We equip assembly cells where one operator and a machine fit heavy parts together, with no fence between them.
We need a six-axis articulated robot arm for these cells. The control cabinet is a separate purchase.

1. Volume: 500 arms a year. We are a light-alloy foundry and machine shop. Nothing taller than 600 mm fits under our spindles, and heat treatment goes out.
2. Payload: 20 kg, rated with its centre at the tool face. Reach: 1,700 mm from shoulder to wrist point.
3. Top speeds from base to tool: 80, 80, 120, 130, 180 and 180 degrees/s.
4. Travel: one full turn on every axis except the elbow, which needs at least 280 degrees.
5. Return to a taught point within 0.15 mm.
6. Stop when the tool pushes a person with 150 N. No single electrical fault may hide the push.
7. Hold its load when power fails, and know its position when power returns.
8. Mass: 160 kg at most, for our hoists.
9. Floor frame: four M16 bolts on a 260 mm square, and two 12 mm pins 270 mm apart.
10. Existing tools centre on an 80 mm rim. They use four M6 screws on a 63 mm circle and a 6 mm pin at 34 mm radius. Their wires and air must come out through the middle of the tool face.
11. Services to the tool: sixteen wires and two 4 mm air hoses. No cable may hang outside the arm between foot and tool.
12. The cabinet supplies 400 V three-phase motor power. All its cables plug in at the foot.
13. Indoor use, with dust and coolant splash.
14. The wrist's wiring must be replaceable without rethreading the rest of the arm.
15. Build cost: about 18,000 dollars without the cabinet.

# The design

## What hangs on the shoulder

The worst case is the arm stretched level. I split the reach into an 820 mm lower arm and an 880 mm forearm, with 200 mm more to the tool face. The payload alone asks 20 × 9.81 × 1.9 = 373 N m of the shoulder and 20 × 9.81 × 1.08 = 212 N m of the elbow. With the arm's own weight I estimate 940 and 370 N m, to be confirmed on the first arm.

Ramps of 0.5 s to top speed raise the tilting moment on the swivel's bearing to an estimated 1,380 N m, and on the roll's bearing to 500 N m.

## Main choices

| Question | Taken | Alternative, and why it loses |
|---|---|---|
| Where the lower arm runs | 245 mm beside the swivel axis | In the forearm's plane, the forearm's end corner meets it 60° from folded: 143 sin 60° − 95 cos 60° = 76 mm, against a half depth of 73. That leaves 240° of travel; 280° is asked |
| Reduction | Strain-wave gear | A gear with backlash: one arc minute at the shoulder is 0.55 mm at the tool; 0.15 is allowed |
| Sensing a push | Torque sensor after each gear | Motor current: the gear loses 9 × 161 × 0.25 = 362 N m, but 150 N at the tool is only 285 N m |
| Drive sizes | Four for six axes | One size: two large drives in the wrist weigh 26 kg more in bought pieces alone, which add about 440 N m at the shoulder and pass its rating |
| Links | Sand castings with cores | Pressure die casting: a steel core cannot be drawn from a closed, bowed beam |

The forearm cranks about 160 mm aside and holds the wrist from one side, so the wrist stays on the roll axis.

## One drive in four sizes

Each drive is a cartridge: frameless motor, spring brake and encoder behind the seat, gear and torque sensor in front. A crossed roller bearing in the gear carries the next link. Rated joint torque is about motor torque × ratio × 0.75. The brake column is brake torque × ratio.

| Axis | Gear size, ratio | Holding need, N m | Rated / peak, N m | Brake at joint, N m | Motor, rpm |
|---|---|---|---|---|---|
| Swivel | 50, 161 | bearing decides | 1,090 / 1,530 | 2,093 | 2,147 |
| Shoulder | 50, 161 | 940 | 1,090 / 1,530 | 2,093 | 2,147 |
| Elbow | 40, 121 | 370 | 430 / 800 | 786 | 2,420 |
| Roll | 32, 101 | 39 from payload, plus wrist and crank; bearing decides | 150 / 340 | 202 | 2,188 |
| Bend | 25, 101 | 39 from payload, plus wrist | 87 / 200 | 131 | 3,030 |
| Twist | 25, 101 | none with a centred load | 87 / 200 | 131 | 3,030 |

The swivel's bearing allows about 1,480 N m in running and sees 1,380. The roll's allows 580 and sees 500. These two bearings set their drive sizes. Sharing sizes 50 and 25 between two axes each also cuts set-ups and raises the purchase quantities, which the cost aim needs.

The fastest seal runs on a 58 mm land: π × 0.058 × 2,147 / 60 = 6.5 m/s. FKM takes about 7.

## Measuring torque at the joint

The sensor is a steel wheel with eight spokes. In the large size each waist is 8 mm wide and 17.5 mm thick, at 58 mm radius. Peak torque puts 1,530 / 0.058 / 8 = 3.3 kN on each. The shear stress peaks at 1.5 × 3,300 / (8 × 17.5) = 35 MPa, a shear strain of about 0.44 per mille. A 150 N push gives about a fifth of that.

Every spoke has a shear gauge. Each of two channels sums four gauges that stand square to each other, so that tilt cancels. Each channel reports on its own data pair, and a missing telegram stops the arm. Both share one 5 V supply; how the safety unit notices a wrong voltage has to be worked out before release.

Eight M10 screws join the large sensor to its link. At 39 kN each, and with friction of 0.15, they hold 8 × 39 × 0.04 × 0.15 = 1.87 kN m. That is close to the 1.53 kN m peak and below the brake's 2.09 kN m, so a diamond-faced shim raises the friction on axes 1 to 3. The brake's torque needs 0.17; such shims give 0.3 or more. A steel ring spreads the heads' load on the casting.

## Hollow links, and a forearm that cannot stand up

The lower arm is a closed beam with 10 mm walls, about 144 × 113 mm at its waist. Even the full shoulder moment gives only 940,000 × 72 / 7.9 million = 9 MPa there; A356-T6 bears about 60 in fatigue. The joint faces need more metal: the shoulder housing's floor, on which the whole arm stands, is 26 mm thick at its screws. The lower arm's plates are 18 and 15 mm.

The forearm is over 800 mm long, so its end cannot be bored under a 600 mm spindle. It lies on the table and a side cutter faces the end. The roll drive's precise seat is a separate turned cup, placed by one dowel, kept from turning by a second, and screwed to that face.

## Wires through six shafts

All motor shafts are hollow. In each, a tube fixed to the torque sensor, of 22 to 41 mm bore, keeps the harness off the spinning shaft. Under the three large covers the harness makes a loop, which gives free length for twisting.

It divides at a plug tray under the forearm's hatch: seven keyed plugs and two hose unions. At the foot, motor phases and signals have separate insulators in one rectangular connector. User, sensor and lamp wiring have round ones.

## Materials and processes at 500 a year

| Pieces | Material | Process, and what it asks |
|---|---|---|
| Base, five links, seven covers | A356 | Sand cast, T6 outside, milled; stock on machined faces |
| Motor housings, end shields, grease covers, roll cup, flange hub | 6061-T6 | Turned; bores and registers on one axis |
| Motor shafts, torque sensors | 42CrMo4 | Turned and milled; shafts ground, sensors nickel-plated |
| Tool flange | C45 | Turned, drilled, nickel-plated |
| Cable tubes | 304 | Bored and ground from tube |
| Hub washers, tray, outlet plate, labels | 304 | Laser cut, flat |
| Connector panel, bottom plate | DC01 | Laser cut, flat |
| Joint rings | PC-ABS | Injection moulded, with draft |
| Teaching ring, tube bushes | Acetal | Turned |
| Gaskets; grommet | NBR | Cut from 1 mm sheet; moulded |
| Circuit boards | FR4 | Etched and reflowed |

Gears, motors, brakes, bearings, seals, code rings, connectors and screws are bought.

## Building it and opening it again

1. Shrink each motor housing onto its stator and pin it. Then bore the bearing seat and the end shield's register.
2. Add shaft, end shield, brake and encoder, then the gear. In the small drives, brake and gear take the same M3 × 25 screws: an M3 × 20 would do for the brake, but grip only 0.5 mm of thread at the gear. Calibrate each torque sensor on the bench before it goes on.
3. Build upward from the base: swivel drive, shoulder housing, shoulder drive, lower arm.
4. Assemble forearm, roll drive and elbow as one unit and the wrist as another, and hang them on.
5. Thread the harness, then fit panel, tool flange and covers.

For service, the covers and, with the arm off its floor frame, the bottom plate open onto the brakes and encoders. The code ring comes off with two set screws, so a brake can be changed once the harness is drawn out of the shaft.

## Against the brief

| Need | Verdict |
|---|---|
| 500 a year, 600 mm under the spindle | Met: the forearm and lower arm are machined lying down, at most 320 mm high |
| 20 kg | Met for holding, by estimate: 940 of 1,090 N m at the shoulder, 370 of 430 at the elbow |
| 1,700 mm reach | Met: 820 + 880 |
| Speeds | To be tested: up to 3,030 rpm at the motor. The rotors' own inertia may ask for longer ramps at full stretch |
| Travel | Missed at the shoulder: its drive turns 360°, but on a low floor frame the elbow meets the floor about 110° from upright. A higher frame gives more but never a full turn, as the elbow then meets the frame; before release the buyer must say whether 2 × 110 = 220° is enough, since a no means another layout of the arm. Met on the others: 360°, and 314° at the elbow, but not in every combination, nor at the bend with a large tool |
| 0.15 mm | To be tested |
| 150 N push, single fault | Missed with the arm stretched in one line, and in two poses with the tool or the wrist above the swivel axis, until the limits below are in; otherwise to be tested with the safety controller, once its watch on the sensors' shared 5 V supply is worked out |
| Holding without power | Met: every brake exceeds its holding need. Beyond the payload, bend and roll have 92 and 163 N m left for wrist and crank, or 47 and 83 kg at 200 mm |
| Position after power loss | Met for about 100 days without power: turn counters run on a lithium cell, 2,400 mAh / 1 mA = 2,400 h; its life is to be tested |
| 160 kg | Met by estimate: 140 kg |
| Floor frame, tool face | Met: all the given sizes |
| Sixteen wires, two hoses, all inside | Met; hose life to be tested |
| 400 V, plugs at the foot | Met: the power contacts take 500 V and 16 A, and carry 7.7 A at peak |
| Dust and splash | To be tested; every cover has a gasket and every joint gap a seal |
| Wrist wiring | Met: it unplugs at the tray |
| Cost | Not shown: purchase prices and shop costs must be summed against 18,000 dollars. Served by shared drive sizes, sand patterns and flat laser-cut sheet |

Trade-offs and open points:

- Travel has no hard stops. Before release, limits that keep each joint from overwinding the harness, and the links off each other, the base and the floor, must run in the safety controller, on joint positions that no single fault can falsify; this may cost a second encoder at each joint.
- A push straight along the stretched arm loads no joint, nor need a sideways one where the tool, in line with the forearm, crosses above the swivel axis. Nor does a thrust along the tool where the wrist point lies above that axis and the tool points sideways, parallel to the elbow's axis; without a fence people are always near. Before release the safety controller must bar all such poses, by margins still to be worked out: this costs some reach at the tool but none at the wrist point, since with the tool square to the arm a push along the arm puts 150 × 0.2 = 30 N m on the bend joint. The model doesn't yet have these limits or the travel limits above, and still has only one encoder at each joint.
- The air hoses bear about 500° of twist a metre. Bend and twist ask 900° on the stretch along their axes, so they keep to that only if they slide and share it along the run. A cycling test must show this before release; if they stick, the run must be lengthened. One also lies close under the shoulder cover and needs a guide there. They are wear parts.
- The swivel's bearing has only 7 % in hand during ramps, and that on an estimate. The moment must be worked out again from weighed links, and the ramps lengthened if it passes 1,480 N m.
- A tool with the standard ISO spigot needs an adapter.
- The roll drive uses M4 × 25 and M4 × 30 screws, which can be confused. The short one does not hold at the gear, and the long one would meet the stator at the brake. The gear's counterbores must go 5 mm deeper, so that M4 × 25 serves both; the model doesn't have this yet.
- The first castings must be sectioned for voids.

design.py (build123d, millimetres) builds the pieces and their assembly, and ends with product, the parts list, where each made piece names the folder of its shop programs. Its other words: bodies: what moves as one, the first standing still; joins: how the copies of a body hold; joints: a tree, each at 0 in the pose drawn; couples: gears, screws, belts and cables; order: each copy with the way it comes from, and how far; show: about six seconds of the product at work; stands: false if it is held, hung or bolted down; mounted: what a wall, door or bench holds; yearly: how many are made in a year; spec: the ratings, loads, sizes and flows of such a product; drives: what moves each axis; tools: tool points with their payload; unit: two parts of one bought reducer or screw; harnesses: wires and cables with their ends, holds and runs, cut to length. Part 1 of 4:

FILE: design.py
"""Six-axis collaborative arm: 20 kg payload, 1,700 mm to the wrist point, a torque sensor in every joint."""

import math
from collections import defaultdict
from dataclasses import dataclass, replace
from functools import cache

from build123d import *


# ------------------------------------------------------------------ axes
SHOULDER_HEIGHT, LOWER_ARM, FOREARM, TOOL_FACE = 380, 820, 880, 200
AXES = ("swivel", "shoulder", "elbow", "roll", "bend", "twist")
POSE = dict(zip(AXES, (-54, 27, -38, -88, 28, 0)))  # from: lower arm upright, forearm level and away from the connectors
TRAVEL = {**dict.fromkeys(AXES, (-180, 180)), "elbow": (-67, 247)}
SPEED = dict(zip(AXES, (80, 80, 120, 130, 180, 180)))
PAYLOAD_KG, MASS_KG = 20, 140

# ------------------------------------------------------------------ screws (ISO 261, ISO 273, ISO 4762) and fits
PITCH = {2.5: 0.45, 3: 0.5, 4: 0.7, 5: 0.8, 6: 1, 8: 1.25, 10: 1.5}
TAP_DRILL = {2.5: 2.05, 3: 2.5, 4: 3.3, 5: 4.2, 6: 5, 8: 6.8, 10: 8.5}
CLEARANCE = {2.5: 2.7, 3: 3.4, 4: 4.5, 5: 5.5, 6: 6.6, 8: 9, 10: 11}
HEAD = {2.5: 4.5, 3: 5.5, 4: 7, 5: 8.5, 6: 10, 8: 13, 10: 16}
BUTTON_HEAD = {3: 5.7, 4: 7.6}
KEY = {2.5: 2, 3: 2.5, 4: 3, 5: 4, 6: 5, 8: 6, 10: 8}
BUTTON_KEY = {3: 2, 4: 2.5}
SLIP, BOND, LEAD_IN = 0.04, 0.06, 0.5
PRESS = 0.012  # k5 journals
CENTRING = 0.01  # gauged play of the gear's register, the end shield, both bearings and the cam's seat: together they set the cam 0.03 off the gear's axis at most
PILOT_PLAY = 0.1  # of a drive's two pilots in the milled bores of the links
DOWEL_FIT = 0.02  # a dowel's hole is reamed this much under where it is pressed in, and over where it slips
DOWEL_FLOAT = 1  # a dowel that only sets a piece's turn stands in a radial slot, this much longer than wide
STOCK = 2.5  # on cast faces that are machined
GASKET, GASKET_GAP = 1, 0.8  # sheet, and its height once squeezed
RING_WIDTH, RING_WALL, JOINT_GAP = 12, 4, 1
RING_PLAY, SEAL_REBATE, LIP_TRAVEL = 0.3, 2, 0.5  # glue gap of a joint ring; how far the next link bends the gap seal's lip
CLAMP_TAB, CLAMP_THREAD, EARTH_THREAD = 1.6, 5, 5
SOCKET_BACK, FITTING_BACK, BUTTON_BACK = 12, 10, 9  # how far each reaches in behind its face


def around(radius, count, start=None):
    """Even places on a circle; they straddle the X axis unless a first angle is given."""
    start = 180 / count if start is None else start
    return [polar(radius, start + 360 * k / count) for k in range(count)]


def polar(radius, angle):
    return radius * math.cos(math.radians(angle)), radius * math.sin(math.radians(angle))


def swung(at, angle):
    return polar(math.hypot(*at), angle + math.degrees(math.atan2(at[1], at[0])))


def corners(x, y):
    return [(x, y), (-x, y), (-x, -y), (x, -y)]


# ------------------------------------------------------------------ joint drives
@dataclass(frozen=True)
class Bolts:
    """A circle of screws."""
    circle: float
    count: int
    size: float
    length: int
    start: float = None

    @property
    def places(self):
        return around(self.circle / 2, self.count, self.start)


SPIGOT, GREASE_COVER, SENSOR_BOSS, LINK_PILOT = 2, 3, 7, 3  # heights common to all sizes
SPRING_ROOM, SPRING_FREE, SPRING_WALL = 2, 3.3, 3  # the wave spring: fitted and free height, width
SHIELD_LIP, SEAL_WEB, END_PLAY = 2, 1.5, 0.05  # the rear bearing locates the shaft, between the end shield's lip and the brake's spigot
CLIP, CLIP_WALL, CLIP_GROOVE = 0.8, 2.4, 0.6  # retaining rings: thickness, width, depth of the groove
SHRINK, TUBE_PRESS, TUBE_GROUND = 0.001, 0.04, 0.1  # the stator's interference as a share of its diameter; the cable tube's, and what is ground off it
SHIELD_SPIGOT, SHIELD_STEP = 3, 0.6  # the end shield's register: its length, and how much wider it is than the stator
STATOR_PIN, STATOR_KEYWAY, STATOR_PIN_ANGLE = (4, 10), 2.8, 200  # a pin through the barrel stands in a keyway of the stator; peak torque shears it with 190 N
PROBE_SLEEVE = 3  # on the Pt1000's lead, which leaves the stator opposite the phases
BUSH_HEAD, BUSH_FLANGE, BUSH_FLARE, BUSH_WALL, BUSH_LENGTH, BUSH_PRESS = 10, 4, 7, 0.8, 10, 0.15  # in the cable tube's mouth
BUSH_SEAT = 0.6  # that mouth is bored this much over the raw tube's bore
BARB, BARB_GROOVE, BARB_AT, BARB_LAND = 0.25, 0.35, 6.5, 1  # the bush snaps into a groove of that seat; flanks of 45 degrees let it be levered out
SHAFT_FLAT, ENCODER_POST, ENCODER_ANGLE, BRAKE_SOCKET_ANGLE = 0.8, 8, 240, 135
READ_CHIP, READ_GAP = 0.9, 0.4
CODE_RING, CODE_LIP, CODE_SCREW = 6.2, 1.5, (3, 6)  # the ring's lip stops on the shaft's end; two set screws hold it, and free it for a change of brake
BOARD, BOARD_WASHER = 1.6, 0.5
ENCODER_OUTLINE = [(-5, -19), (14, -19), (19, -12), (19, 12), (14, 19), (-5, 19)]  # the reading chip is at the origin
ENCODER_HOLES = [(4, -15), (4, 15)]
ENCODER_PLUG, PROBE_PLUG = (15, -3.5), (15, 7)
# Every spoke has a shear gauge on its waist. Each channel sums four that stand square to each other, so that tilt, side load and the gear's ripple cancel.
SPOKES = 8
SPOKE_ANGLES = [360 * (k + 0.5) / SPOKES for k in range(SPOKES)]
GAUGE_FOIL, GAUGE_NOTCH, GAUGE_LEAD, GAUGE_PITCH = (4, 3.4), (5.5, 6), 8, 1.2  # length and width; the board's notch and its pads, from the waist
GAUGE_COAT = (-2.6, 9.3, 4.4, 3.6)  # silicone over foil, leads and pads: from, to, width, height
AMPLIFIER_BORE, AMPLIFIER_PLUG, AMPLIFIER_HOLE, AMPLIFIER_THREAD = -6, -2.2, (7.5, 6.5), 5  # from the inner edge of the sensor's rim
AMPLIFIER_EDGE, HEAD_ROOM = 3.2, 0.6  # the rim screws pass through the board: what is left outside their holes, and the play of their heads
BATTERY_BOARD, BATTERY_HOLES, BATTERY_POST = (80, 44), corners(35, 17), 10
BATTERY_RADIUS, BATTERY_ANGLE, BATTERY_THREAD = 80, 62, 7  # on the shoulder housing's floor, under its cover
CELL_AT, CELL_PEGS, CELL_PEG = (-26, -8), [(2.75, 6), (49.23, -6)], 2.64  # AA cell holder


@dataclass(eq=False)
class Encoder:
    """A reading chip, and the two tracks that its pole width asks for: the master, and inside it the nonius with one pair less."""
    chip: str
    pole: float
    pairs: int
    spacing: float

    def __post_init__(self):
        self.r_master = self.pairs * self.pole / math.pi
        self.r_chip, self.track = self.r_master - self.spacing / 2, round(2 * self.r_master)
        self.outside = self.track + 4


TRACK_61, TRACK_52, TRACK_41 = Encoder("iC-MU150", 1.5, 64, 3.6), Encoder("iC-MU", 1.28, 64, 3.6), Encoder("iC-MU200", 2, 32, 4)


@dataclass(eq=False)
class Drive:
    """One size of joint drive. Z points to the output, and z = 0 is the seat in the casting."""
    size: int
    ratio: int
    torque: tuple  # rated, peak at the joint
    motor_torque: float
    brake_torque: float
    outside: float
    pilot: float
    flange: float
    register: float  # centres the gear on the motor housing
    hat: float  # the flexspline's flange
    race: float  # width of the crossed roller bearing
    roller: float
    teeth: float  # width of the circular spline
    cup: float
    output: float
    stator: tuple  # outside, bore, length
    rotor: tuple  # bore, length
    bearing: tuple  # number, bore, outside, width
    spring: tuple  # waves, thickness, newtons as fitted
    seal: float  # width of both lip seals
    land: float  # the shaft under the motor's seal
    key: tuple  # DIN 6885: width and height, length
    encoder: Encoder
    guard: float  # the tube bush's flange, over the code ring
    washer: float  # thickness of the steel ring under the hub screws
    nose: float  # the shaft under the wave generator and the brake disc
    tail: float
    shaft_bore: float
    tube: tuple  # outside, wall
    brake: tuple  # outside, length
    sensor: tuple  # outside, thickness, inside of the rim, hub
    slot: float
    spoke: float
    link_pilot: float
    plate: float  # thickness of the driven link under the hub screws
    window: float
    dowel: tuple
    cord: float
    socket: float
    mount: Bolts
    keep: Bolts
    rim: Bolts
    hub: Bolts
    shield: Bolts
    brake_bolts: Bolts
    grams: dict
    shim: float = 0  # friction shim between the sensor's hub and the link

    def __post_init__(self):
        self.z_race = self.flange + self.hat
        self.z_heads = self.z_race + self.race
        self.z_spline = self.z_heads + 1
        self.z_cover = self.z_spline + self.teeth
        self.z_sensor = self.z_cover + GREASE_COVER
        self.z_rim = self.z_sensor + self.sensor[1]
        self.z_link = self.z_rim + SENSOR_BOSS
        self.z_hub = self.z_link - self.shim
        self.z_wave = self.z_spline - 12
        self.z_nose = self.z_cover - SPIGOT + self.seal
        self.z_bearing, self.z_stator = -3, -5
        self.z_shield = self.z_stator - self.stator[2] - 1
        self.z_end = self.z_shield - SHIELD_SPIGOT
        self.z_spring = self.z_bearing + self.bearing[3]
        self.z_seal = self.z_spring + SPRING_ROOM + SEAL_WEB
        self.z_boss = self.z_seal + self.seal + LEAD_IN
        self.z_rear = self.z_shield - SHIELD_LIP - self.bearing[3]
        self.z_brake = self.z_rear - SPIGOT
        self.z_shield_thread = self.z_brake + self.shield.length + 1.5
        self.z_back = self.z_brake - self.brake[1]
        self.z_code = self.z_back - ENCODER_POST + READ_CHIP + READ_GAP
        self.z_tail = self.z_code + CODE_LIP
        self.z_tube, self.z_tube_end = self.z_code, self.z_link - 2
        self.r_tube = self.tube[0] / 2 - self.tube[1]
        self.z_clip = self.z_cover - 5
        self.clips = [(self.bearing[1], self.z_rear - CLIP - END_PLAY), (self.nose, self.z_clip)]  # shaft, start of the groove
        self.key_seat = Plane((self.nose / 2 - 0.6 * self.key[0], 0, (self.z_wave + self.z_clip) / 2), (0, 0, 1), (1, 0, 0))
        self.z_rotor = self.z_stator - (self.stator[2] - self.rotor[1]) / 2
        self.r_rim, self.r_hub = self.sensor[2] / 2, self.sensor[3] / 2
        self.r_slot = self.r_rim - 0.5 - self.slot / 2
        self.r_heads = self.hub.circle / 2 + HEAD[self.hub.size] / 2 + 1
        self.ledge = self.mount.length - self.z_heads + 1
        self.mount_depth = self.ledge + 2.2 * PITCH[self.mount.size]
        self.mount_dowel, self.hub_dowel = (-self.mount.circle / 2, 0), polar(self.hub.circle / 2, SPOKE_ANGLES[4])
        self.window_at = (self.r_heads + 1 + self.window / 2, 0)
        self.motor_socket = (0, self.brake[0] / 2 + 0.5 + self.socket / 2)
        self.brake_socket = Plane((*polar(self.brake[0] / 2 - 6, BRAKE_SOCKET_ANGLE), self.z_back), (*polar(1, BRAKE_SOCKET_ANGLE + 90), 0), (0, 0, 1))
        self.clamp_post = (round(math.sqrt((self.brake[0] / 2 - 5) ** 2 - 16 ** 2)), -16)
        self.encoder_posts = [swung((self.encoder.r_chip + x, y), ENCODER_ANGLE) for x, y in ENCODER_HOLES]
        self.amplifier_screws = [swung((self.r_rim + AMPLIFIER_HOLE[0], AMPLIFIER_HOLE[1]), angle) for angle in SPOKE_ANGLES[::2]]
        self.flat = (self.z_back + 1, self.z_brake - 2)
        self.notch = 1.5 * self.socket + 2
        self.lead_ways, self.probe_lead = [self.motor_socket, (0, -self.motor_socket[1])], (0, -self.brake[0] / 2 - 2.5)
        self.stator_pin = Plane((*polar(self.stator[0] / 2 - STATOR_KEYWAY, STATOR_PIN_ANGLE), self.z_stator - self.stator[2] / 2), (0, 0, 1), (*polar(1, STATOR_PIN_ANGLE), 0))
        self.access = HEAD[self.rim.size] + HEAD_ROOM
        self.r_board = (self.rim.circle + self.access) / 2 + AMPLIFIER_EDGE


# Rated torque is motor x ratio x 0.75. With arm and payload stretched level, the output bearings are tilted by 950 N m at the swivel,
# 330 at the roll and 90 at the bend; ramps of 0.5 s to top speed raise the first two to 1,380 and 500. Sizes 50, 32 and 25 allow about 1,480, 580 and 258
# in running, and over four times that for the moment of an emergency stop.
LARGE = Drive(size=50, ratio=161, torque=(1090, 1530), motor_torque=9, brake_torque=13, outside=214, pilot=164, flange=12, register=150,
              hat=8, race=34, roller=5, teeth=21, cup=127, output=168, stator=(140, 96, 52), rotor=(68, 40), bearing=(6812, 60, 78, 10),
              spring=(5, 0.8, 290), seal=6, land=58, key=(3, 16), encoder=TRACK_61, guard=76, washer=3.04,
              nose=55, tail=52, shaft_bore=48, tube=(45, 2), brake=(128, 24), sensor=(172, 20, 130, 100), slot=13, spoke=8,
              link_pilot=56, plate=18, window=36, dowel=(8, 20), cord=2, socket=12, shim=0.15,
              mount=Bolts(195, 12, 8, 70), keep=Bolts(195, 2, 5, 50, 90), rim=Bolts(152, 12, 8, 50), hub=Bolts(80, 8, 10, 35, 0),
              shield=Bolts(152, 6, 5, 20, 0), brake_bolts=Bolts(116, 3, 5, 35, 60),
              grams=dict(flexspline=1350, spline=1400, wave=1150, outer=3400, inner=2500, stator=2900, rotor=950, brake=1500, disc=160, bearing=100, ring=58))
MEDIUM = Drive(size=40, ratio=121, torque=(430, 800), motor_torque=4.8, brake_torque=6.5, outside=170, pilot=134, flange=10, register=120,
               hat=7, race=28, roller=4, teeth=17, cup=102, output=134, stator=(115, 78, 42), rotor=(56, 32), bearing=(6810, 50, 65, 7),
               spring=(4, 0.8, 215), seal=5, land=48, key=(3, 16), encoder=TRACK_52, guard=66, washer=3.04,
               nose=45, tail=42, shaft_bore=38, tube=(35, 1.5), brake=(102, 20), sensor=(136, 16, 104, 78), slot=11, spoke=6,
               link_pilot=44, plate=15, window=36, dowel=(6, 16), cord=1.5, socket=12, shim=0.15,
               mount=Bolts(158, 12, 6, 60), keep=Bolts(158, 2, 4, 40, 90), rim=Bolts(120, 12, 6, 40), hub=Bolts(62, 8, 8, 30, 0),
               shield=Bolts(124, 6, 4, 16, 0), brake_bolts=Bolts(92, 3, 4, 30, 60),
               grams=dict(flexspline=760, spline=730, wave=600, outer=1750, inner=1300, stator=1600, rotor=520, brake=750, disc=90, bearing=52, ring=52))
ROLL = Drive(size=32, ratio=101, torque=(150, 340), motor_torque=2, brake_torque=2, outside=142, pilot=114, flange=8, register=98,
             hat=6, race=23, roller=3.5, teeth=14, cup=82, output=110, stator=(96, 66, 30), rotor=(50, 22), bearing=(6809, 45, 58, 7),
             spring=(4, 0.7, 210), seal=5, land=42, key=(3, 16), encoder=TRACK_52, guard=62, washer=1.9,
             nose=40, tail=38, shaft_bore=33, tube=(30, 1.5), brake=(84, 17), sensor=(112, 13, 84, 66), slot=8, spoke=5,
             link_pilot=38, plate=23, window=36, dowel=(5, 12), cord=1.5, socket=8,
             mount=Bolts(132, 8, 5, 50), keep=Bolts(132, 2, 4, 30, 90), rim=Bolts(98, 8, 6, 35, 0), hub=Bolts(52, 8, 6, 35, 0),
             shield=Bolts(104.5, 4, 4, 16), brake_bolts=Bolts(75, 3, 4, 25, 60),
             grams=dict(flexspline=430, spline=400, wave=330, outer=1000, inner=720, stator=820, rotor=240, brake=450, disc=50, bearing=40, ring=63))
SMALL = Drive(size=25, ratio=101, torque=(87, 200), motor_torque=1.2, brake_torque=1.3, outside=110, pilot=92, flange=7, register=76,
              hat=5, race=18, roller=3, teeth=10, cup=62, output=86, stator=(76, 52, 26), rotor=(40, 20), bearing=(6807, 35, 47, 7),
              spring=(3, 0.75, 165), seal=4, land=34, key=(2, 12), encoder=TRACK_41, guard=46, washer=1.9,
              nose=32, tail=30, shaft_bore=27, tube=(25, 1.5), brake=(66, 15), sensor=(88, 10, 65, 51), slot=6, spoke=4,
              link_pilot=30, plate=10, window=30, dowel=(4, 10), cord=1, socket=8,
              mount=Bolts(102, 8, 4, 40), keep=Bolts(102, 2, 3, 25, 90), rim=Bolts(76, 8, 4, 25, 0), hub=Bolts(41, 8, 5, 20, 0),
              shield=Bolts(83.5, 4, 3, 16), brake_bolts=Bolts(58, 3, 3, 25, 60),  # as long as the gear's, so that the two can't be confused
              grams=dict(flexspline=230, spline=200, wave=170, outer=470, inner=390, stator=420, rotor=115, brake=250, disc=25, bearing=29, ring=42))
SWIVEL = replace(LARGE, plate=26, hub=replace(LARGE.hub, length=45))  # the whole arm stands on the shoulder housing's floor
BEND = replace(SMALL, plate=15, window=36, hub=replace(SMALL.hub, length=25))  # wrist and payload overhang the forearm's plate
DRIVES = dict(zip(AXES, (SWIVEL, LARGE, MEDIUM, ROLL, BEND, SMALL)))

# Where each drive sits: its seat in the link that holds it, and the same place in the link that it turns. The harness leaves the brake toward +X, and the plate toward -X.
BOW_ANGLE = 20
SEATS = {
    "swivel": (Plane((0, 0, (_s := 162)), (0, 1, 0), (0, 0, 1)), Plane((SHOULDER_HEIGHT - _s, 0, 0), (0, -1, 0), (-1, 0, 0))),
    "shoulder": (Plane((0, (_s := 130), 0), (-1, 0, 0), (0, 1, 0)), Plane((0, _s, 0), (-1, 0, math.tan(math.radians(BOW_ANGLE))), (0, 1, 0))),
    "elbow": (Plane((0, (_s := 122), 0), (-1, 0, 0), (0, 1, 0)), Plane((LOWER_ARM, _s, 0), (1, 0, math.tan(math.radians(BOW_ANGLE))), (0, 1, 0))),
    "roll": (Plane((176, 0, 0), (0, -1, 0), (-1, 0, 0)),) * 2,
    "bend": (Plane((0, (_s := 86), 0), (-1, 0, 0), (0, 1, 0)), Plane((FOREARM, _s, 0), (1, 0, 0), (0, 1, 0))),
    "twist": (Plane((119, 0, 0), (0, -1, 0), (1, 0, 0)),) * 2,
}
# Radius of each neck, and the height above the seat at which its ring starts.
NECKS = dict(zip(AXES, ((122, 63), (122, 12), (105, 6), (95, 33), (78, -2), (66, 7))))
# Post of the harness clamp on the driven link's plate.
PLATE_POSTS = {"shoulder": (-64, 18), "elbow": (-47, 17), "bend": (-40, 15)}
# Every casting has an earth screw: in the plate by which it is driven, or behind a drive's seat.
PLATE_EARTHS, SEAT_EARTHS = {"swivel": [(35, -65)], "shoulder": [(-38, 54)], "roll": [(30, -52)], "bend": [(28, -32)]}, {"bend": [(57, 26)]}
# Zero marks: a tick on each side of every joint, which meet at its zero. One turn of the motor sets them 4 to 6 mm apart; the encoder gives the rest.
MARK_WIDTH, MARK_LENGTH, MARK_DEPTH = 2.4, 6, 0.9
MARK_SIDES = {**dict.fromkeys(AXES, ((0, 0, -1),) * 2), "swivel": ((0, -1, 0), (0, 0, -1)), "shoulder": ((0, 0, -1), (0, 0, 1)), "elbow": ((0, 0, -1), (1, 0, 0)),
              "roll": ((0, -1, 0),) * 2}
POST_SPOT, TOOLING_HOLE, PLATE_STOCK = 12, 6.6, 1.5
# Underside of the shoulder housing's floor: radius, and height over the sensor's face. It leaves the boss without a step and thickens into the wall.
FLOOR_UNDERSIDE = [(53, 0.4), (60, 1), (88, 1), (96, -1), (104, -5), (112, -13), (134, -13)]
BATTERY_FLOOR = SEATS["swivel"][1].location * Pos(*polar(BATTERY_RADIUS, BATTERY_ANGLE), SWIVEL.z_link + SWIVEL.plate + PLATE_STOCK) * Rot(0, 0, BATTERY_ANGLE + 90)
# The long links are bolted to their fixtures through the same plates
TOOLING_HOLES = {axis: [polar(DRIVES[axis].r_hub + 12.5, turn + angle) for angle in (74, 106, 254, 286)] for axis, turn in zip(PLATE_POSTS, (-BOW_ANGLE, BOW_ANGLE, 0))}

# ------------------------------------------------------------------ base
FOOT, FOOT_CORNER, FOOT_HEIGHT = 300, 22, 22
FLOOR_BOLTS, FLOOR_HOLE, FLOOR_SPOT = corners(130, 130), 18, 32  # for four M16 anchor bolts, which belong to the floor frame
FLOOR_PINS, FLOOR_PIN, FLOOR_PIN_DEPTH = [(-135, 0), (135, 0)], 12, 12  # H7, for the floor frame's round and diamond pins
FOOT_THREAD, FOOT_THREAD_DEPTH, FOOT_THREAD_SEAT = 8, 14, Plane((0, -FOOT / 2 - 0.5, 14), (1, 0, 0), (0, -1, 0))  # for the shipping bracket
PLINTH_HEIGHT, PLINTH_TOP, PLINTH_CORNER = 116, 288, 120
BASE_NECK = [(138, PLINTH_HEIGHT - 4), (130, 150), (124, 185), (122, 225)]  # radius, height
BASE_ROOM = [(100, -STOCK), (100, 30), (114, 100), (120, 110), (119, 139), (113, 145)]
PLINTH_ROOM = [(21, 274, 92), (102, 266, 108)]  # height, width, corner
BOLT_POCKET, BOLT_POCKET_CORNER = 108, 22
BOX_WIDTH, BOX_HEIGHT, BOX_FACE = 196, 112, 166
BOX_ROOM, BOX_WALL = (176, 80), 14
SCALLOP_ANGLES, SCALLOP_RADIUS, SCALLOP_FROM_AXIS = (0, 180, 270), 70, 131
BOTTOM_PLATE, BOTTOM_RECESS, BOTTOM_BOLTS = 236, 7, Bolts(218, 6, 4, 10)
SHEET = 2.28
EARTH_ANGLE, EARTH_RADIUS, EARTH_FACE, EARTH_SPOT = 50, 88, 16, 20  # the frame's earth screw, inside the bottom opening
EARTH_AT, EARTH_LUG, EARTH_WASHER = polar(EARTH_RADIUS, EARTH_ANGLE), (18, 12), (5.3, 10, 1)  # the cast lug's width and thickness; DIN 6798 A, pressed
RATING_PLATE, RATING_AT = (52, 40, 0.61), (24, 66)
WARNING_PLATE, WARNING_AT = (110, 54, 0.61), (0, 52)

PANEL, PANEL_CORNER, PANEL_HEIGHT, PANEL_SHEET = (170, 90), 18, 56, 3.04
PANEL_WINDOW, PANEL_WINDOW_CORNER = (142, 68), 6
PANEL_SCREWS = corners(77, 35) + [(17, 40), (17, -40)]
PANEL_PINS, PANEL_PIN = [(69, 40), (-69, -40)], (3, 10)
MAIN_AT, MAIN_FLANGE, MAIN_BODY, MAIN_FRAME, MAIN_HEIGHT = (-29, 0), (81, 73), (71, 52), (55, 42), 30
MAIN_SCREWS, MAIN_THREAD, MAIN_FOOT, MAIN_CUTOUT = corners(36, 31), 3, 5, (60, 47)
# The main socket's frame has three places of the Han-Modular pattern. Motor power takes two and the signals one, each in an insulator of its own.
MODULE_PLACE, MODULE_FACE, MODULE_PLAY = (14.7, 34.2), MAIN_HEIGHT - 4, 0.1
MODULES = {"Power module": (MODULE_PLACE[0] / 2, 2, (6.4, 6.2, 4, 5), 2.5), "Signal module": (-MODULE_PLACE[0], 1, (2.8, 3.4, 4, 9), 1)}  # middle, places, grid of pins, pin
MODULE_COLLAR, MODULE_PIN = (1, 10), 8  # wall and depth of the collar round a module's pins, and their length
MODULE_LEDGE, MODULE_LATCH, MODULE_BARB = 1.5, (6, 1, 12), (0.6, 3)  # a module stops on the frame's ledge and latches: width, thickness, length
MAIN_EARTH_AT, MAIN_EARTH = (24.8, 0), (3, 3, 8)  # the frame's earth pin mates first: diameter, height, and the depth of its terminal behind
ROUND_SOCKETS = {"User socket": ((28, 16), 21, 25), "Sensor socket": ((31, -16), 27, 33), "Signal socket": ((57, 12), 16, 20)}  # place, thread, collar
AIR_INLETS, AIR_THREAD, UNION_HEAD = [(60, -8), (60, -23)], 10, 12
PANEL_STUD, PANEL_STUD_AT, EARTH_NUT = 12, (9, 0), (8, 4.7)  # the panel's earth: a flush clinch stud
PANEL_SEAT = Plane((0, BOX_FACE, PANEL_HEIGHT), (-1, 0, 0), (0, 1, 0))

# ------------------------------------------------------------------ links: X along the link, Y along its hinge
# Joint housings. Sections fan round the throat: shift along X, angle, far side, half width, fullness, egg.
SHOULDER_THROAT, SHOULDER_WALL = (142, 142), 8
SHOULDER_ROWS = [(0, 0, 264, 122, 2, 0), (0, 6, 268, 122, 2, 0), (0, 12, 284, 124, 2, 0.01), (0, 19, 312, 133, 2, 0.06),
                 (0, 27, 336, 148, 1.96, 0.11), (0, 36, 349, 161, 1.92, 0.15), (0, 45, 352, 165, 1.9, 0.16)]
SHOULDER_ROWS += [(0, 90 - row[1], *row[2:]) for row in SHOULDER_ROWS[-2::-1]]
ELBOW_THROAT, ELBOW_WALL = (130, 128), 7
ELBOW_ROWS = [(0, 0, 223, 95, 2, 0), (0, 6, 227, 96, 2, 0), (0, 12, 238, 99, 2, 0.02), (0, 19, 259, 106, 2, 0.06), (0, 27, 280, 116, 1.95, 0.1),
              (0, 36, 294, 123, 1.9, 0.12), (0, 45, 299, 125, 1.88, 0.13), (0, 54, 294, 122, 1.9, 0.12), (0, 63, 280, 115, 1.96, 0.09),
              (0, 71, 260, 108, 2, 0.04), (0, 78, 244, 106, 2, 0.01), (0, 84, 237, 105, 2, 0), (0, 90, 235, 105, 2, 0)]
WRIST_THROAT, WRIST_WALL = (96, 84), 6
WRIST_ROWS = [(30, 0, 150, 66, 2, 0), (15, 0, 150, 66, 2, 0), (0, 0, 151, 66.5, 2, 0), (0, 7, 160, 69, 2, 0), (0, 14, 180, 74, 2, 0.01),
              (0, 21, 203, 83, 2, 0.04), (0, 29, 224, 94, 2, 0.07), (0, 37, 238, 102, 1.95, 0.07), (0, 45, 246, 106, 1.92, 0.06),
              (0, 54, 248, 107, 1.92, 0.05), (0, 63, 242, 103, 1.95, 0.05), (0, 71, 229, 96, 2, 0.04), (0, 78, 211, 88, 2, 0.02),
              (0, 84, 190, 81, 2, 0), (0, 90, 174, 78, 2, 0)]

# Lower arm. Beam rows: x, bow, from y, to y, half width along Z. Hubs: radius, y, from the joint gap to the crown.
ARM_PLANE, ARM_WALL, ARM_FULLNESS = 245, 10, 2.6
ARM_ROWS = [(15, -3, 178, 310, 108), (120, -38, 182, 316, 100), (260, -88, 194, 322, 77), (410, -101, 192, 312, 74), (560, -84, 186, 298, 71),
            (700, -43, 176, 288, 73), (805, -5, 164, 284, 76)]
LOWER_HUB = [(122, 155), (121, 200), (118, 250), (108, 303), (72, 346), (0, 362)]
UPPER_HUB = [(105, 141), (102, 175), (95, 215), (87, 258), (73, 297), (43, 323), (0, 332)]
ARM_BLEND = 16

# Forearm rows: x, from y, to y, half width along Z, fullness.
FOREARM_WALL, FOREARM_BLEND = 7, 10
FOREARM_ROWS = [(143, -95, 95, 95, 2), (240, -92, 90, 91, 2), (330, -87, 93, 86, 2.1), (420, -76, 106, 78, 2.3), (495, 10, 127, 64, 2.3),
                (600, 47, 158, 57, 2.4), (700, 90, 187, 54, 2.4), (790, 122, 203, 53, 2.4), (870, 122, 184, 50, 2.4)]
WRIST_HUB = [(78, 97), (77, 130), (76, 165), (71, 196), (46, 217), (0, 222)]
# The forearm is too long to stand under the spindle: the roll drive sits in a turned cup, which is pinned and screwed to its end under the joint ring
ROLL_CUP, ROLL_CUP_PLAY, ROLL_CUP_BOLTS = 153, 4, Bolts(169, 12, 5, 16)
ROLL_CUP_PINS, ROLL_CUP_SINK, ROLL_CUP_THREAD = around(ROLL_CUP_BOLTS.circle / 2, 2, 90), 6, 11  # the first pin places the cup, the second sets its turn
FOREARM_COLLAR = (16, 34)  # the wall is thick for these threads, and runs out; from the end
# The plug tray lies under the hatch on two posts, which also carry the trunk's clamps: one below it on the roll axis, one above it.
TRAY_SEAT, TRAY, TRAY_END, TRAY_SHEET, TRAY_PITCH = Plane((357, 8.5, 0), (1, 0, 0), (0, 1, 0)), (84, 80), (77, 21), 1.9, 26
TRAY_POSTS, TRAY_BOSS, TRAY_THREAD = {"roll_rear": ((-69, -13.5), -CLAMP_TAB, 80, 13), "tray": ((69, 13.5), 0, 40, 13)}, 14, 8  # place, top, length, clamp
# The arm's sockets snap into the tray, and no two are alike: plug, and its window. The two hoses differ in colour.
TRAY_SOCKETS = {"motor5": ("Micro-Fit 2x3", (10.3, 7.3)), "signal": ("Micro-Fit 2x5", (16.3, 7.3)), "motor6": ("Micro-Fit 2x4", (13.3, 7.3)),
                "hose1": ("fitting", None), "earth": ("Mega-Fit 2x1", (13.1, 7.7)), "hose2": ("fitting", None),
                "encoders": ("Micro-Fit 2x7", (22.3, 7.3)), "user": ("Micro-Fit 2x9", (28.3, 7.3)), "torques": ("Micro-Fit 2x8", (25.3, 7.3))}
TRAY_PLACES = {name: (TRAY_PITCH * (k // 3 - 1), TRAY_PITCH * (k % 3 - 1)) for k, name in enumerate(TRAY_SOCKETS)}
TRAY_FEET = {name: TRAY_SEAT.location * Pos(*at, top - length) for name, (at, top, length, _) in TRAY_POSTS.items()}


@dataclass(eq=False)
class Cover:
    """A cover cut from its link's skin. Its seat's Z points outward."""
    seat: Plane
    screws: list
    opening: float  # radius
    size: int  # of its screws
    length: int = 16
    stretch: float = 0  # between the round ends of a long opening

    def way_out(self, at):
        """From a screw to the cover's side."""
        return Vector(0 if self.stretch else at[0], at[1]).normalized()


def slanted(x, y, angle):
    """A seat at x, y that faces angle from +X, in the plane of the link."""
    return Plane((x, y, 0), (*polar(1, angle + 90), 0), (*polar(1, angle), 0))


def on_ellipse(a, b, angles):
    return [(polar(a, angle)[0], polar(b, angle)[1]) for angle in angles]


COVER_WALL, COVER_LEDGE, COVER_POCKET, COVER_BOSS, RIM = 5, 7, 12, 20, 13
SIX, FOUR = (30, 82, 150, 210, 278, 330), (45, 135, 225, 315)
COVERS = {
    "Shoulder cover": Cover(slanted(-34, -34, 225), on_ellipse(137, 144, SIX), 137, 5),
    "Elbow cover": Cover(slanted(-32, -33, 225), on_ellipse(104, 103, SIX), 104, 5),
    "Wrist cover": Cover(slanted(-44, -23, 210), on_ellipse(90, 90, FOUR), 90, 4),
    "Lower cap": Cover(slanted(-9, 319, 98), on_ellipse(86, 86, FOUR), 86, 4),
    "Upper cap": Cover(slanted(LOWER_ARM + 7, 293, 82), on_ellipse(65, 65, FOUR), 66, 4),
    "Forearm cap": Cover(slanted(FOREARM + 6, 199, 82), on_ellipse(56, 56, FOUR), 58, 4),
    "Hatch": Cover(slanted(341, 66, 90), corners(96, 50) + [(0, 50), (0, -50)], 44, 4, stretch=122),
}
HATCH_LENGTH, HATCH_GAP, FITTING_BOSS = 232, 1, 6
FLUTE_RADIUS, FLUTE_WIDTH, FLUTE_ANGLES = 130, 44, (22, 78)  # the two long recesses in the shoulder cover
# What is screwed into a cover's crown: name, seat, thread (1 mm pitch), head diameter and height.
FITTINGS = {"Wrist cover": ("Lamp", slanted(-119, 0, 180), 16, 32, 11), "Elbow cover": ("Blanking plug", slanted(-79, -80, 225), 12, 18, 3)}

# ------------------------------------------------------------------ flange; heights from the seat of drive 6
TOOL_Z = TOOL_FACE - SEATS["twist"][0].origin.X
TOOL_DIAMETER, TOOL_PROUD, TOOL_THICKNESS, FLANGE_BODY, FLANGE_NOSE = 80, 6, 10, 100, 92
TOOL_BOLTS, TOOL_DOWEL = Bolts(63, 4, 6, 8), ((0, 34), 6, 6)  # place, diameter, depth. The threads run through
TOOL_KEEP, TOOL_CLOCK = Bolts(66, 8, 5, 16), polar(34, 180)  # at 8 kN each they hold 320 N m by friction
HUB_FLOOR, HUB_RECESS, HUB_POCKET = 5, 93, 54
HUB_WINDOW, HUB_WINDOW_AT = 16, (SMALL.r_rim + 0.5, 0)  # open to the front, over the sixth sensor's plug
HUB_BAYS = [polar(HUB_POCKET / 2, angle) for angle in (0, 270)]  # lead the wires round the heads of the hub screws
BUTTON_WAYS = [((0, -30), 8, 71), ((0, -45), 6.5, 57)]  # place, diameter, end
OUTLET, OUTLET_HOLE, OUTLET_DEPTH, OUTLET_BOLTS = 34, 15, 4.5, Bolts(26, 3, 3, 5, 30)
OUTLET_SHEET = 1.52
TOOL_O_RING, TOOL_GROOVE = (78, 1), (1.4, 2.7, 0.78)  # in the tool flange's rim
GROMMET_COLLAR, GROMMET_SEAT, GROMMET_ENDS, GROMMET_GRIP = (19, 2.5), (20.4, 2), (3.5, 4.5), 0.3  # diameter and height, free and squeezed
GROMMET_FLAT = (6.3, 45)  # from the axis, and its angle between two tails
GROMMET_Z = TOOL_Z - OUTLET_DEPTH - GROMMET_SEAT[1] / 2
TAILS = dict(zip(("air1", "tool1", "air2", "tool2"), zip(around(4.1, 4, 0), (4, 4, 4, 4.4))))  # two hoses and two cables of eight cores: place, diameter
TRUNK_GRIP, TRUNK_GRIP_Z = (9, 24, 14), 30  # a slit rubber bush, bonded round the trunk and squeezed by the sixth cable tube: bore, outside, length.
COLLAR, COLLAR_THICKNESS, COLLAR_BOLTS = 118, 4, Bolts(109, 4, 3, 8)
TEACH_OUTSIDE, TEACH_BORE, TEACH_FRONT = 138, 126, 3
BUTTON_Z, BUTTON_ANGLES, BUTTON_THREAD, BUTTON_CAP = 42, (245, 270, 295), 10, 14


# ================================================================== shapes that many pieces use
def chamfered(points):
    """An outline whose corners (a, b, c) are broken by c."""
    out = []
    for k, (a, b, *size) in enumerate(points):
        if not size:
            out.append((a, b))
            continue
        for other in (points[k - 1], points[(k + 1) % len(points)]):
            length = math.dist((a, b), other[:2])
            out.append((a + (other[0] - a) * size[0] / length, b + (other[1] - b) * size[0] / length))
    return out


def turned(points):
    """The solid of an outline of (radius, z) about Z."""
    return Solid.revolve(Face(Wire.make_polygon([(r, 0, z) for r, z in chamfered(points)])), 360, Axis.Z)


def disc(diameter, z0, z1, at=(0, 0)):
    return Solid.make_cylinder(diameter / 2, abs(z1 - z0), Plane((*at, min(z0, z1))))


def sleeve(bore, outside, z0, z1, edge=0):
    broken = (edge,) if edge else ()
    return turned([(bore / 2, z0, *broken), (outside / 2, z0, *broken), (outside / 2, z1, *broken), (bore / 2, z1, *broken)])


def block(x0, x1, y0, y1, z0, z1):
    return Solid.make_box(x1 - x0, y1 - y0, z1 - z0, Plane((x0, y0, z0)))


def hexagon(across, z0, z1):
    return Solid.extrude(Face(Wire.make_polygon([(*p, z0) for p in around(across / math.sqrt(3), 6, 0)])), (0, 0, z1 - z0))


def holes(places, diameter, z0, z1):
    return [disc(diameter, z0, z1, at) for at in places]


def dowel_slot(dowel, z0, z1, at):
    """Its flanks hold the dowel round the axis, and leave it free along the radius."""
    with BuildSketch(Plane((*at, z0), x_dir=(*at, 0), z_dir=(0, 0, 1))) as slot:
        SlotCenterToCenter(DOWEL_FLOAT, dowel + SLIP)
    return Solid.extrude(slot.sketch.face(), (0, 0, z1 - z0))


def drill_depth(size, depth):
    return depth + 3 * PITCH[size]


def tapped(places, size, z0, z1):
    """Blind tapped holes from z0 to z1, drilled three pitches deeper."""
    end = z0 + math.copysign(drill_depth(size, abs(z1 - z0)), z1 - z0)
    hole = turned([(0, z0), (size / 2, z0), (size / 2, z1), (TAP_DRILL[size] / 2, z1), (TAP_DRILL[size] / 2, end), (0, end)])
    return [Pos(*at) * hole for at in places]


def cut(*shapes, at=Plane.XY):
    add([at * shape for shape in shapes], mode=Mode.SUBTRACT)


def oval(plane, near, far, half, fullness=2, egg=0, mid=None):
    """A section on plane, from near to far along its X and half wide each way at mid. Fullness 2 is an ellipse; egg widens the far end."""
    mid = (near + far) / 2 if mid is None else mid

    def point(step):
        c, s = polar(1, 15 * step)
        r = (abs(c) ** fullness + abs(s) ** fullness) ** (-1 / fullness)
        return Vector(mid + (far - mid if c > 0 else mid - near) * r * c, half * r * s * (1 + egg * r * c))
    return plane * Wire([Edge.make_spline([point(first + k) for k in range(7)], [(point(k + step) - point(k)) / step for k, step in ((first, 1e-4), (first + 6, -1e-4))],
                                          parameters=list(range(7)), scale=False) for first in range(0, 24, 6)])


def eased(rows, steps=3):
    """Closer rows, on the smooth curve that the given ones control."""
    ends = [[2 * a - b for a, b in zip(rows[0], rows[1])], *rows, [2 * a - b for a, b in zip(rows[-1], rows[-2])]]
    return [[(a * (1 - t) ** 3 + b * (3 * t ** 3 - 6 * t * t + 4) + c * (3 * t * (1 + t - t * t) + 1) + d * t ** 3) / 6 for a, b, c, d in zip(*ends[k:k + 4])]
            for k in range(len(rows) - 1) for t in (i / steps for i in range(steps))] + [rows[-1]]


def knuckle(throat, rows, wall):
    """A joint housing: one loft from its neck on X to its neck on Y."""
    first, last = [far - 2 * half for shift, angle, far, half, *_ in rows if not shift and angle in (0, 90)]
    sections = []
    for shift, angle, far, half, fullness, egg in eased(rows):
        shift, way = max(shift, 0), Vector(*polar(1, 270 - max(angle, 0)))
        near = 1 / math.hypot(way.Y / first, way.X / last)
        plane = Plane((throat[0] + shift, throat[1], 0), way, way.cross(Vector(0, 0, 1)))
        sections.append(oval(plane, near + wall, far - wall, half - wall, fullness, egg))
    return Solid.make_loft(sections)


def dome(x, outline, wall, side):
    """A domed hub about the hinge at x."""
    curve = Edge.make_spline(outline, [Vector(outline[1]) - Vector(outline[0]), (-1, 0)])
    points = [curve @ (k / 12) + (curve % (k / 12)).rotate(Axis.Z, 90) * wall for k in range(13)]
    points = [(x + side * points[0].X, outline[0][1])] + [(x + side * p.X, p.Y) for p in points[1:-1]] + [(x, outline[-1][1] - wall)]
    crown = Edge.make_spline(points, [Vector(points[1]) - Vector(points[0]), (-side, 0)])
    foot = Wire.make_polygon([points[-1], (x, outline[0][1]), points[0]], close=False)
    return Solid.revolve(Face(Wire([crown, *foot.edges()])), 360, Axis((x, 0, 0), (0, 1, 0)))


def blended(beam, hubs, radius):
    with BuildPart() as body:
        add([beam, *hubs])
        if radius:
            fillet(new_edges(beam, *hubs, combined=body.part), radius)
    return body.part.solid()


# ================================================================== skins; with a wall, the room inside
@cache
def shoulder_skin(wall=0):
    return knuckle(SHOULDER_THROAT, SHOULDER_ROWS, wall)


@cache
def elbow_skin(wall=0):
    return knuckle(ELBOW_THROAT, ELBOW_ROWS, wall)


@cache
def wrist_skin(wall=0):
    return knuckle(WRIST_THROAT, WRIST_ROWS, wall)


@cache
def lower_hub(wall=0):
    return dome(0, LOWER_HUB, wall, -1)


@cache
def upper_hub(wall=0):
    return dome(LOWER_ARM, UPPER_HUB, wall, 1)


@cache
def wrist_hub(wall=0):
    return dome(FOREARM, WRIST_HUB, wall, 1)


@cache
def lower_arm_skin(wall=0):
    beam = Solid.make_loft([oval(Plane((x, 0, bow), (0, 1, 0), (1, 0, 0)), y0 + wall, y1 - wall, half - wall, ARM_FULLNESS, mid=ARM_PLANE)
                            for x, bow, y0, y1, half in eased(ARM_ROWS)])
    return blended(beam, [lower_hub(wall), upper_hub(wall)], ARM_BLEND)


@cache
def forearm_beam(wall=0):
    return Solid.make_loft([oval(Plane.YZ.offset(x), y0 + wall, y1 - wall, half - wall, fullness) for x, y0, y1, half, fullness in eased(FOREARM_ROWS)])


@cache
def forearm_skin(wall=0):
    return blended(forearm_beam(wall), [wrist_hub(wall)], FOREARM_BLEND)


COVER_SKINS = dict(zip(COVERS, (shoulder_skin, elbow_skin, wrist_skin, lower_hub, upper_hub, wrist_hub, forearm_beam)))


# ================================================================== cast links
@dataclass(eq=False)
class Link:
    skin: callable
    wall: float
    holds: tuple  # axes whose drives sit in it
    turned_by: tuple  # axes whose sensors are screwed to it
    covers: tuple


SHOULDER_LINK = Link(shoulder_skin, SHOULDER_WALL, ("shoulder",), ("swivel",), ("Shoulder cover",))
ARM_LINK = Link(lower_arm_skin, ARM_WALL, (), ("shoulder", "elbow"), ("Lower cap", "Upper cap"))
ELBOW_LINK = Link(elbow_skin, ELBOW_WALL, ("elbow",), ("roll",), ("Elbow cover",))
FOREARM_LINK = Link(forearm_skin, FOREARM_WALL, (), ("bend",), ("Forearm cap", "Hatch"))
WRIST_LINK = Link(wrist_skin, WRIST_WALL, ("bend", "twist"), (), ("Wrist cover",))


def mouth(axis):
    """Diameter of the cored opening in front of a drive's seat."""
    return 2 * (NECKS[axis][0] - RING_WALL - 5)


def spigot(axis):
    """Carries the joint ring."""
    radius, z = NECKS[axis]
    return SEATS[axis][0] * turned([(0, z - 2), (radius - RING_WALL, z - 2), (radius - RING_WALL, z + RING_WIDTH, LEAD_IN), (0, z + RING_WIDTH)])


def seat_core(axis):
    """The sand through a drive's seat and its mouth."""
    d, top = DRIVES[axis], NECKS[axis][1] + RING_WIDTH + 1
    return SEATS[axis][0] * turned([(0, -d.ledge - 3), (d.pilot / 2 - STOCK, -d.ledge - 3), (d.pilot / 2 - STOCK, STOCK), (mouth(axis) / 2, STOCK), (mouth(axis) / 2, top), (0, top)])

def mark_at(axis, side, radius=None):
    """The middle of a zero mark's round floor, on the link that holds the drive (side 0) or on the driven one (1)."""
    seat, toward = SEATS[axis][side], Vector(MARK_SIDES[axis][side]) * ((radius or NECKS[axis][0]) - MARK_DEPTH + MARK_WIDTH / 2)
    return toward.dot(seat.x_dir), toward.dot(seat.y_dir)


def zero_mark(axis, side, radius=None):
    z = NECKS[axis][1] + (JOINT_GAP + RING_WIDTH * (axis != "twist") - 1 if side else -MARK_LENGTH)
    return Solid.extrude(Pos(0, 0, z) * notch(mark_at(axis, side, radius), MARK_WIDTH), (0, 0, MARK_LENGTH + 1))


def machine_seat(axis):
    d = DRIVES[axis]
    cut(zero_mark(axis, 0), *holes(SEAT_EARTHS.get(axis, []), EARTH_THREAD, -d.ledge - 1, STOCK + 1), at=SEATS[axis][0])
    cut(turned([(0, -d.ledge - 1), (d.pilot / 2, -d.ledge - 1), (d.pilot / 2, 0, LEAD_IN), (d.outside / 2 + 0.5, 0), (d.outside / 2 + 0.5, STOCK + 1), (0, STOCK + 1)]), at=SEATS[axis][0])
    cut(*tapped(d.mount.places, d.mount.size, 0, -d.mount_depth), disc(d.dowel[0] - DOWEL_FIT, 0, -d.dowel[1] / 2 - 1, d.mount_dowel), at=SEATS[axis][0])


def cast_plate(axis):
    """The wall that the torque sensor is screwed to, with its boss, as cast."""
    d, radius = DRIVES[axis], NECKS[axis][0] + 12
    bore, back = d.link_pilot / 2 - STOCK, d.z_link + d.plate
    underside = FLOOR_UNDERSIDE if d is SWIVEL else [(d.r_hub + 4, 3), (radius, 3)]
    return SEATS[axis][1] * turned([(bore, d.z_link - STOCK), (d.r_hub, d.z_link - STOCK), *[(r, d.z_link + z) for r, z in underside], (radius, back + PLATE_STOCK), (bore, back + PLATE_STOCK)])


def machine_plate(axis):
    d, posts = DRIVES[axis], [PLATE_POSTS[axis]] if axis in PLATE_POSTS else []
    front, back, earths = d.z_link, d.z_link + d.plate, PLATE_EARTHS.get(axis, [])
    cut(turned([(0, front - 4), (d.r_hub + 5, front - 4), (d.r_hub + 5, front), (d.link_pilot / 2, front, LEAD_IN), (d.link_pilot / 2, back), (d.r_heads, back), (d.r_heads, back + 3), (0, back + 3)]),
        *holes(posts + earths if posts else [], POST_SPOT, back, back + 3), zero_mark(axis, 1), at=SEATS[axis][1])
    cut(*holes(d.hub.places, CLEARANCE[d.hub.size], front - 1, back + 1), disc(d.dowel[0] + DOWEL_FIT, front - 1, back + 1, d.hub_dowel),
        disc(d.window, front - 1, back + 3, d.window_at), *holes(posts, CLAMP_THREAD, front - 1, back + 1), *holes(earths, EARTH_THREAD, front - 1, back + 2), at=SEATS[axis][1])
    if posts:
        cut(*holes(TOOLING_HOLES[axis], TOOLING_HOLE, front, back + 3), at=SEATS[axis][1])


def beyond(name, offset=0, inset=0):
    """All that lies outside a cover's seat."""
    reach = HATCH_LENGTH / 2 - inset if name == "Hatch" else COVERS[name].opening + 50
    return COVERS[name].seat * block(-reach, reach, -200, 200, offset, 200)


def cover_rim(name):
    cover = COVERS[name]
    if name == "Hatch":  # relieved for the roll motor's barrel
        return beyond(name, -RIM, -8) - SEATS["roll"][0] * disc(ROLL.pilot + 3, ROLL.z_brake - 2.5, 0)
    return cover.seat * disc(2 * cover.opening + (70 if "cover" in name else 40), -RIM, 200)


@cache
def opening_outline(name):
    """The hand hole under a cover, with a lug for each screw."""
    cover = COVERS[name]
    with BuildSketch() as opening:
        if cover.stretch:
            SlotCenterToCenter(cover.stretch, 2 * cover.opening)
        else:
            Circle(cover.opening)
            with Locations(cover.screws):
                Circle(cover.size + 3, mode=Mode.SUBTRACT)
            fillet([v for v in opening.vertices() if abs(v.Y) > 1 and math.hypot(v.X, v.Y) > cover.opening - 0.01], 5)
    return opening.sketch.face()


def cover_opening(name):
    return COVERS[name].seat.offset(-RIM - 1) * Solid.extrude(opening_outline(name), (0, 0, RIM + STOCK + 2))


def forearm_mouth():
    """The sand round the roll drive's cup."""
    (radius, z), (thick, run_out), bore = NECKS["roll"], FOREARM_COLLAR, (ROLL_CUP + ROLL_CUP_PLAY) / 2
    cut(turned([(bore, z + 1), (bore, z - thick), (radius - 3, z - run_out), (radius - 3, z + 1)]), at=SEATS["roll"][0])
    add(SEATS["roll"][0] * disc(2 * bore, z - 1, z + 1))


@cache
def link_core(link):
    """The hollow of a link as cast"""
    with BuildPart() as core:
        add(link.skin(link.wall))
        for axis in link.holds:
            cut(disc(2 * NECKS[axis][0] + 24, -DRIVES[axis].ledge, 60), at=SEATS[axis][0])
        for axis in link.turned_by:
            cut(cast_plate(axis))
        for name in link.covers:
            cut(cover_rim(name))
            add(cover_opening(name))
        for axis in link.holds:
            add(seat_core(axis))
        if link is FOREARM_LINK:
            forearm_mouth()
            cut(*[foot * turned([(0, -40), (TRAY_BOSS / 2 + 5, -40), (TRAY_BOSS / 2, 0), (0, 0)]) for foot in TRAY_FEET.values()])
        for axis in link.turned_by:
            radius, z = NECKS[axis]
            add(SEATS[axis][1] * disc(2 * (radius - link.wall + 1.5), z + RING_WIDTH, z + RING_WIDTH + 5))
    return core.part


def cast_link(link):
    with BuildPart() as casting:
        add(link.skin())
        for axis in link.holds:
            add(spigot(axis))
        cut(*[beyond(name) for name in link.covers])
        cut(link_core(link))
        for axis in link.holds:
            machine_seat(axis)
        for axis in link.turned_by:
            machine_plate(axis)
        for cover in map(COVERS.get, link.covers):
            cut(*tapped(cover.screws, cover.size, 0, COVER_LEDGE - cover.length - 1), at=cover.seat)
    return casting.part


def make_shoulder_housing():
    with BuildPart() as housing:
        add(cast_link(SHOULDER_LINK))
        cut(*tapped(BATTERY_HOLES, 3, 0, -BATTERY_THREAD), at=BATTERY_FLOOR)
    return housing.part


def make_lower_arm():
    return cast_link(ARM_LINK)


def make_elbow_housing():
    return cast_link(ELBOW_LINK)


def make_forearm():
    seat, z = SEATS["roll"][0], NECKS["roll"][1]
    with BuildPart() as forearm:
        add(cast_link(FOREARM_LINK))
        cut(*tapped(ROLL_CUP_BOLTS.places, ROLL_CUP_BOLTS.size, z, z - ROLL_CUP_THREAD), *holes(ROLL_CUP_PINS, ROLL.dowel[0] - DOWEL_FIT, z, z - ROLL.dowel[1] / 2 - 1), at=seat)
        cut(*[foot * tapped([(0, 0)], CLAMP_THREAD, 0, -TRAY_THREAD)[0] for foot in TRAY_FEET.values()])
        with BuildSketch(roll_mark()):
            SlotOverall(2 * MARK_LENGTH, MARK_WIDTH)
        extrude(amount=2, mode=Mode.SUBTRACT)
    return forearm.part


def roll_mark():
    """The floor of the forearm's zero mark, in its outer side at the end face."""
    radius, z = NECKS["roll"]
    return Plane(SEATS["roll"][0].from_local_coords((radius - MARK_DEPTH, 0, z)), (1, 0, 0), MARK_SIDES["roll"][0])


def roll_cup_outlines():
    d, (radius, z) = ROLL, NECKS["roll"]
    return ([(ROLL_CUP / 2, -d.ledge, LEAD_IN), (ROLL_CUP / 2, z), (radius - RING_WALL, z, 0.3), (radius - RING_WALL, z + RING_WIDTH, LEAD_IN)],
            [(d.pilot / 2, -d.ledge), (d.pilot / 2, 0, LEAD_IN), (d.outside / 2 + 0.5, 0), (d.outside / 2 + 0.5, z + RING_WIDTH, LEAD_IN)])


def make_roll_cup():
    d, bolts, z = ROLL, ROLL_CUP_BOLTS, NECKS["roll"][1]
    top = z + RING_WIDTH
    with BuildPart() as cup:
        add(lathe_solid(roll_cup_outlines()))
        cut(*holes(d.mount.places, d.mount.size, -d.ledge, 0), disc(d.dowel[0] - DOWEL_FIT, -d.ledge, 0, d.mount_dowel))
        cut(*holes(bolts.places, HEAD[bolts.size] + 1, top - ROLL_CUP_SINK, top))
        cut(*holes(bolts.places, CLEARANCE[bolts.size], z, top), disc(d.dowel[0] + DOWEL_FIT, z, top, ROLL_CUP_PINS[0]), dowel_slot(d.dowel[0], z, top, ROLL_CUP_PINS[1]))
    return cup.part


def make_wrist_housing():
    return cast_link(WRIST_LINK)


@cache
def base_skin():
    with BuildPart() as skin:
        for z, width, corner in ((-STOCK, FOOT + 1, FOOT_CORNER), (FOOT_HEIGHT, FOOT, FOOT_CORNER), (PLINTH_HEIGHT, PLINTH_TOP, PLINTH_CORNER)):
            with BuildSketch(Plane.XY.offset(z)):
                RectangleRounded(width, width, corner)
        loft(ruled=True)
        fillet(skin.edges().group_by(Axis.Z)[-1], 3)
        with BuildPart():
            with BuildSketch(Plane.XY.offset(-STOCK)):
                with Locations((0, BOX_FACE + 5)):
                    RectangleRounded(BOX_WIDTH + 6, 100, 14, align=(Align.CENTER, Align.MAX))
            box = extrude(amount=BOX_HEIGHT + STOCK, taper=1.5)
            fillet(box.edges().group_by(Axis.Z)[-1], 8)
        with BuildSketch(Plane.YZ):
            with BuildLine():
                Spline(BASE_NECK, tangents=[(-0.2, 1), (-0.025, 1)])
                Polyline(BASE_NECK[-1], (0, BASE_NECK[-1][1]), (0, BASE_NECK[0][1]), BASE_NECK[0])
            make_face()
        revolve(axis=Axis.Z)
        with BuildSketch(Plane.XY.offset(FOOT_HEIGHT + 1.5)):
            with Locations(corners(BOLT_POCKET + 40, BOLT_POCKET + 40)):
                RectangleRounded(80, 80, BOLT_POCKET_CORNER)
        extrude(amount=PLINTH_HEIGHT, taper=-1.5, mode=Mode.SUBTRACT)
        with Locations([(*polar(SCALLOP_FROM_AXIS + SCALLOP_RADIUS, angle), PLINTH_HEIGHT) for angle in SCALLOP_ANGLES]):
            Cone(SCALLOP_RADIUS, SCALLOP_RADIUS + 1.5, 60, align=(Align.CENTER, Align.CENTER, Align.MIN), mode=Mode.SUBTRACT)
    return skin.part
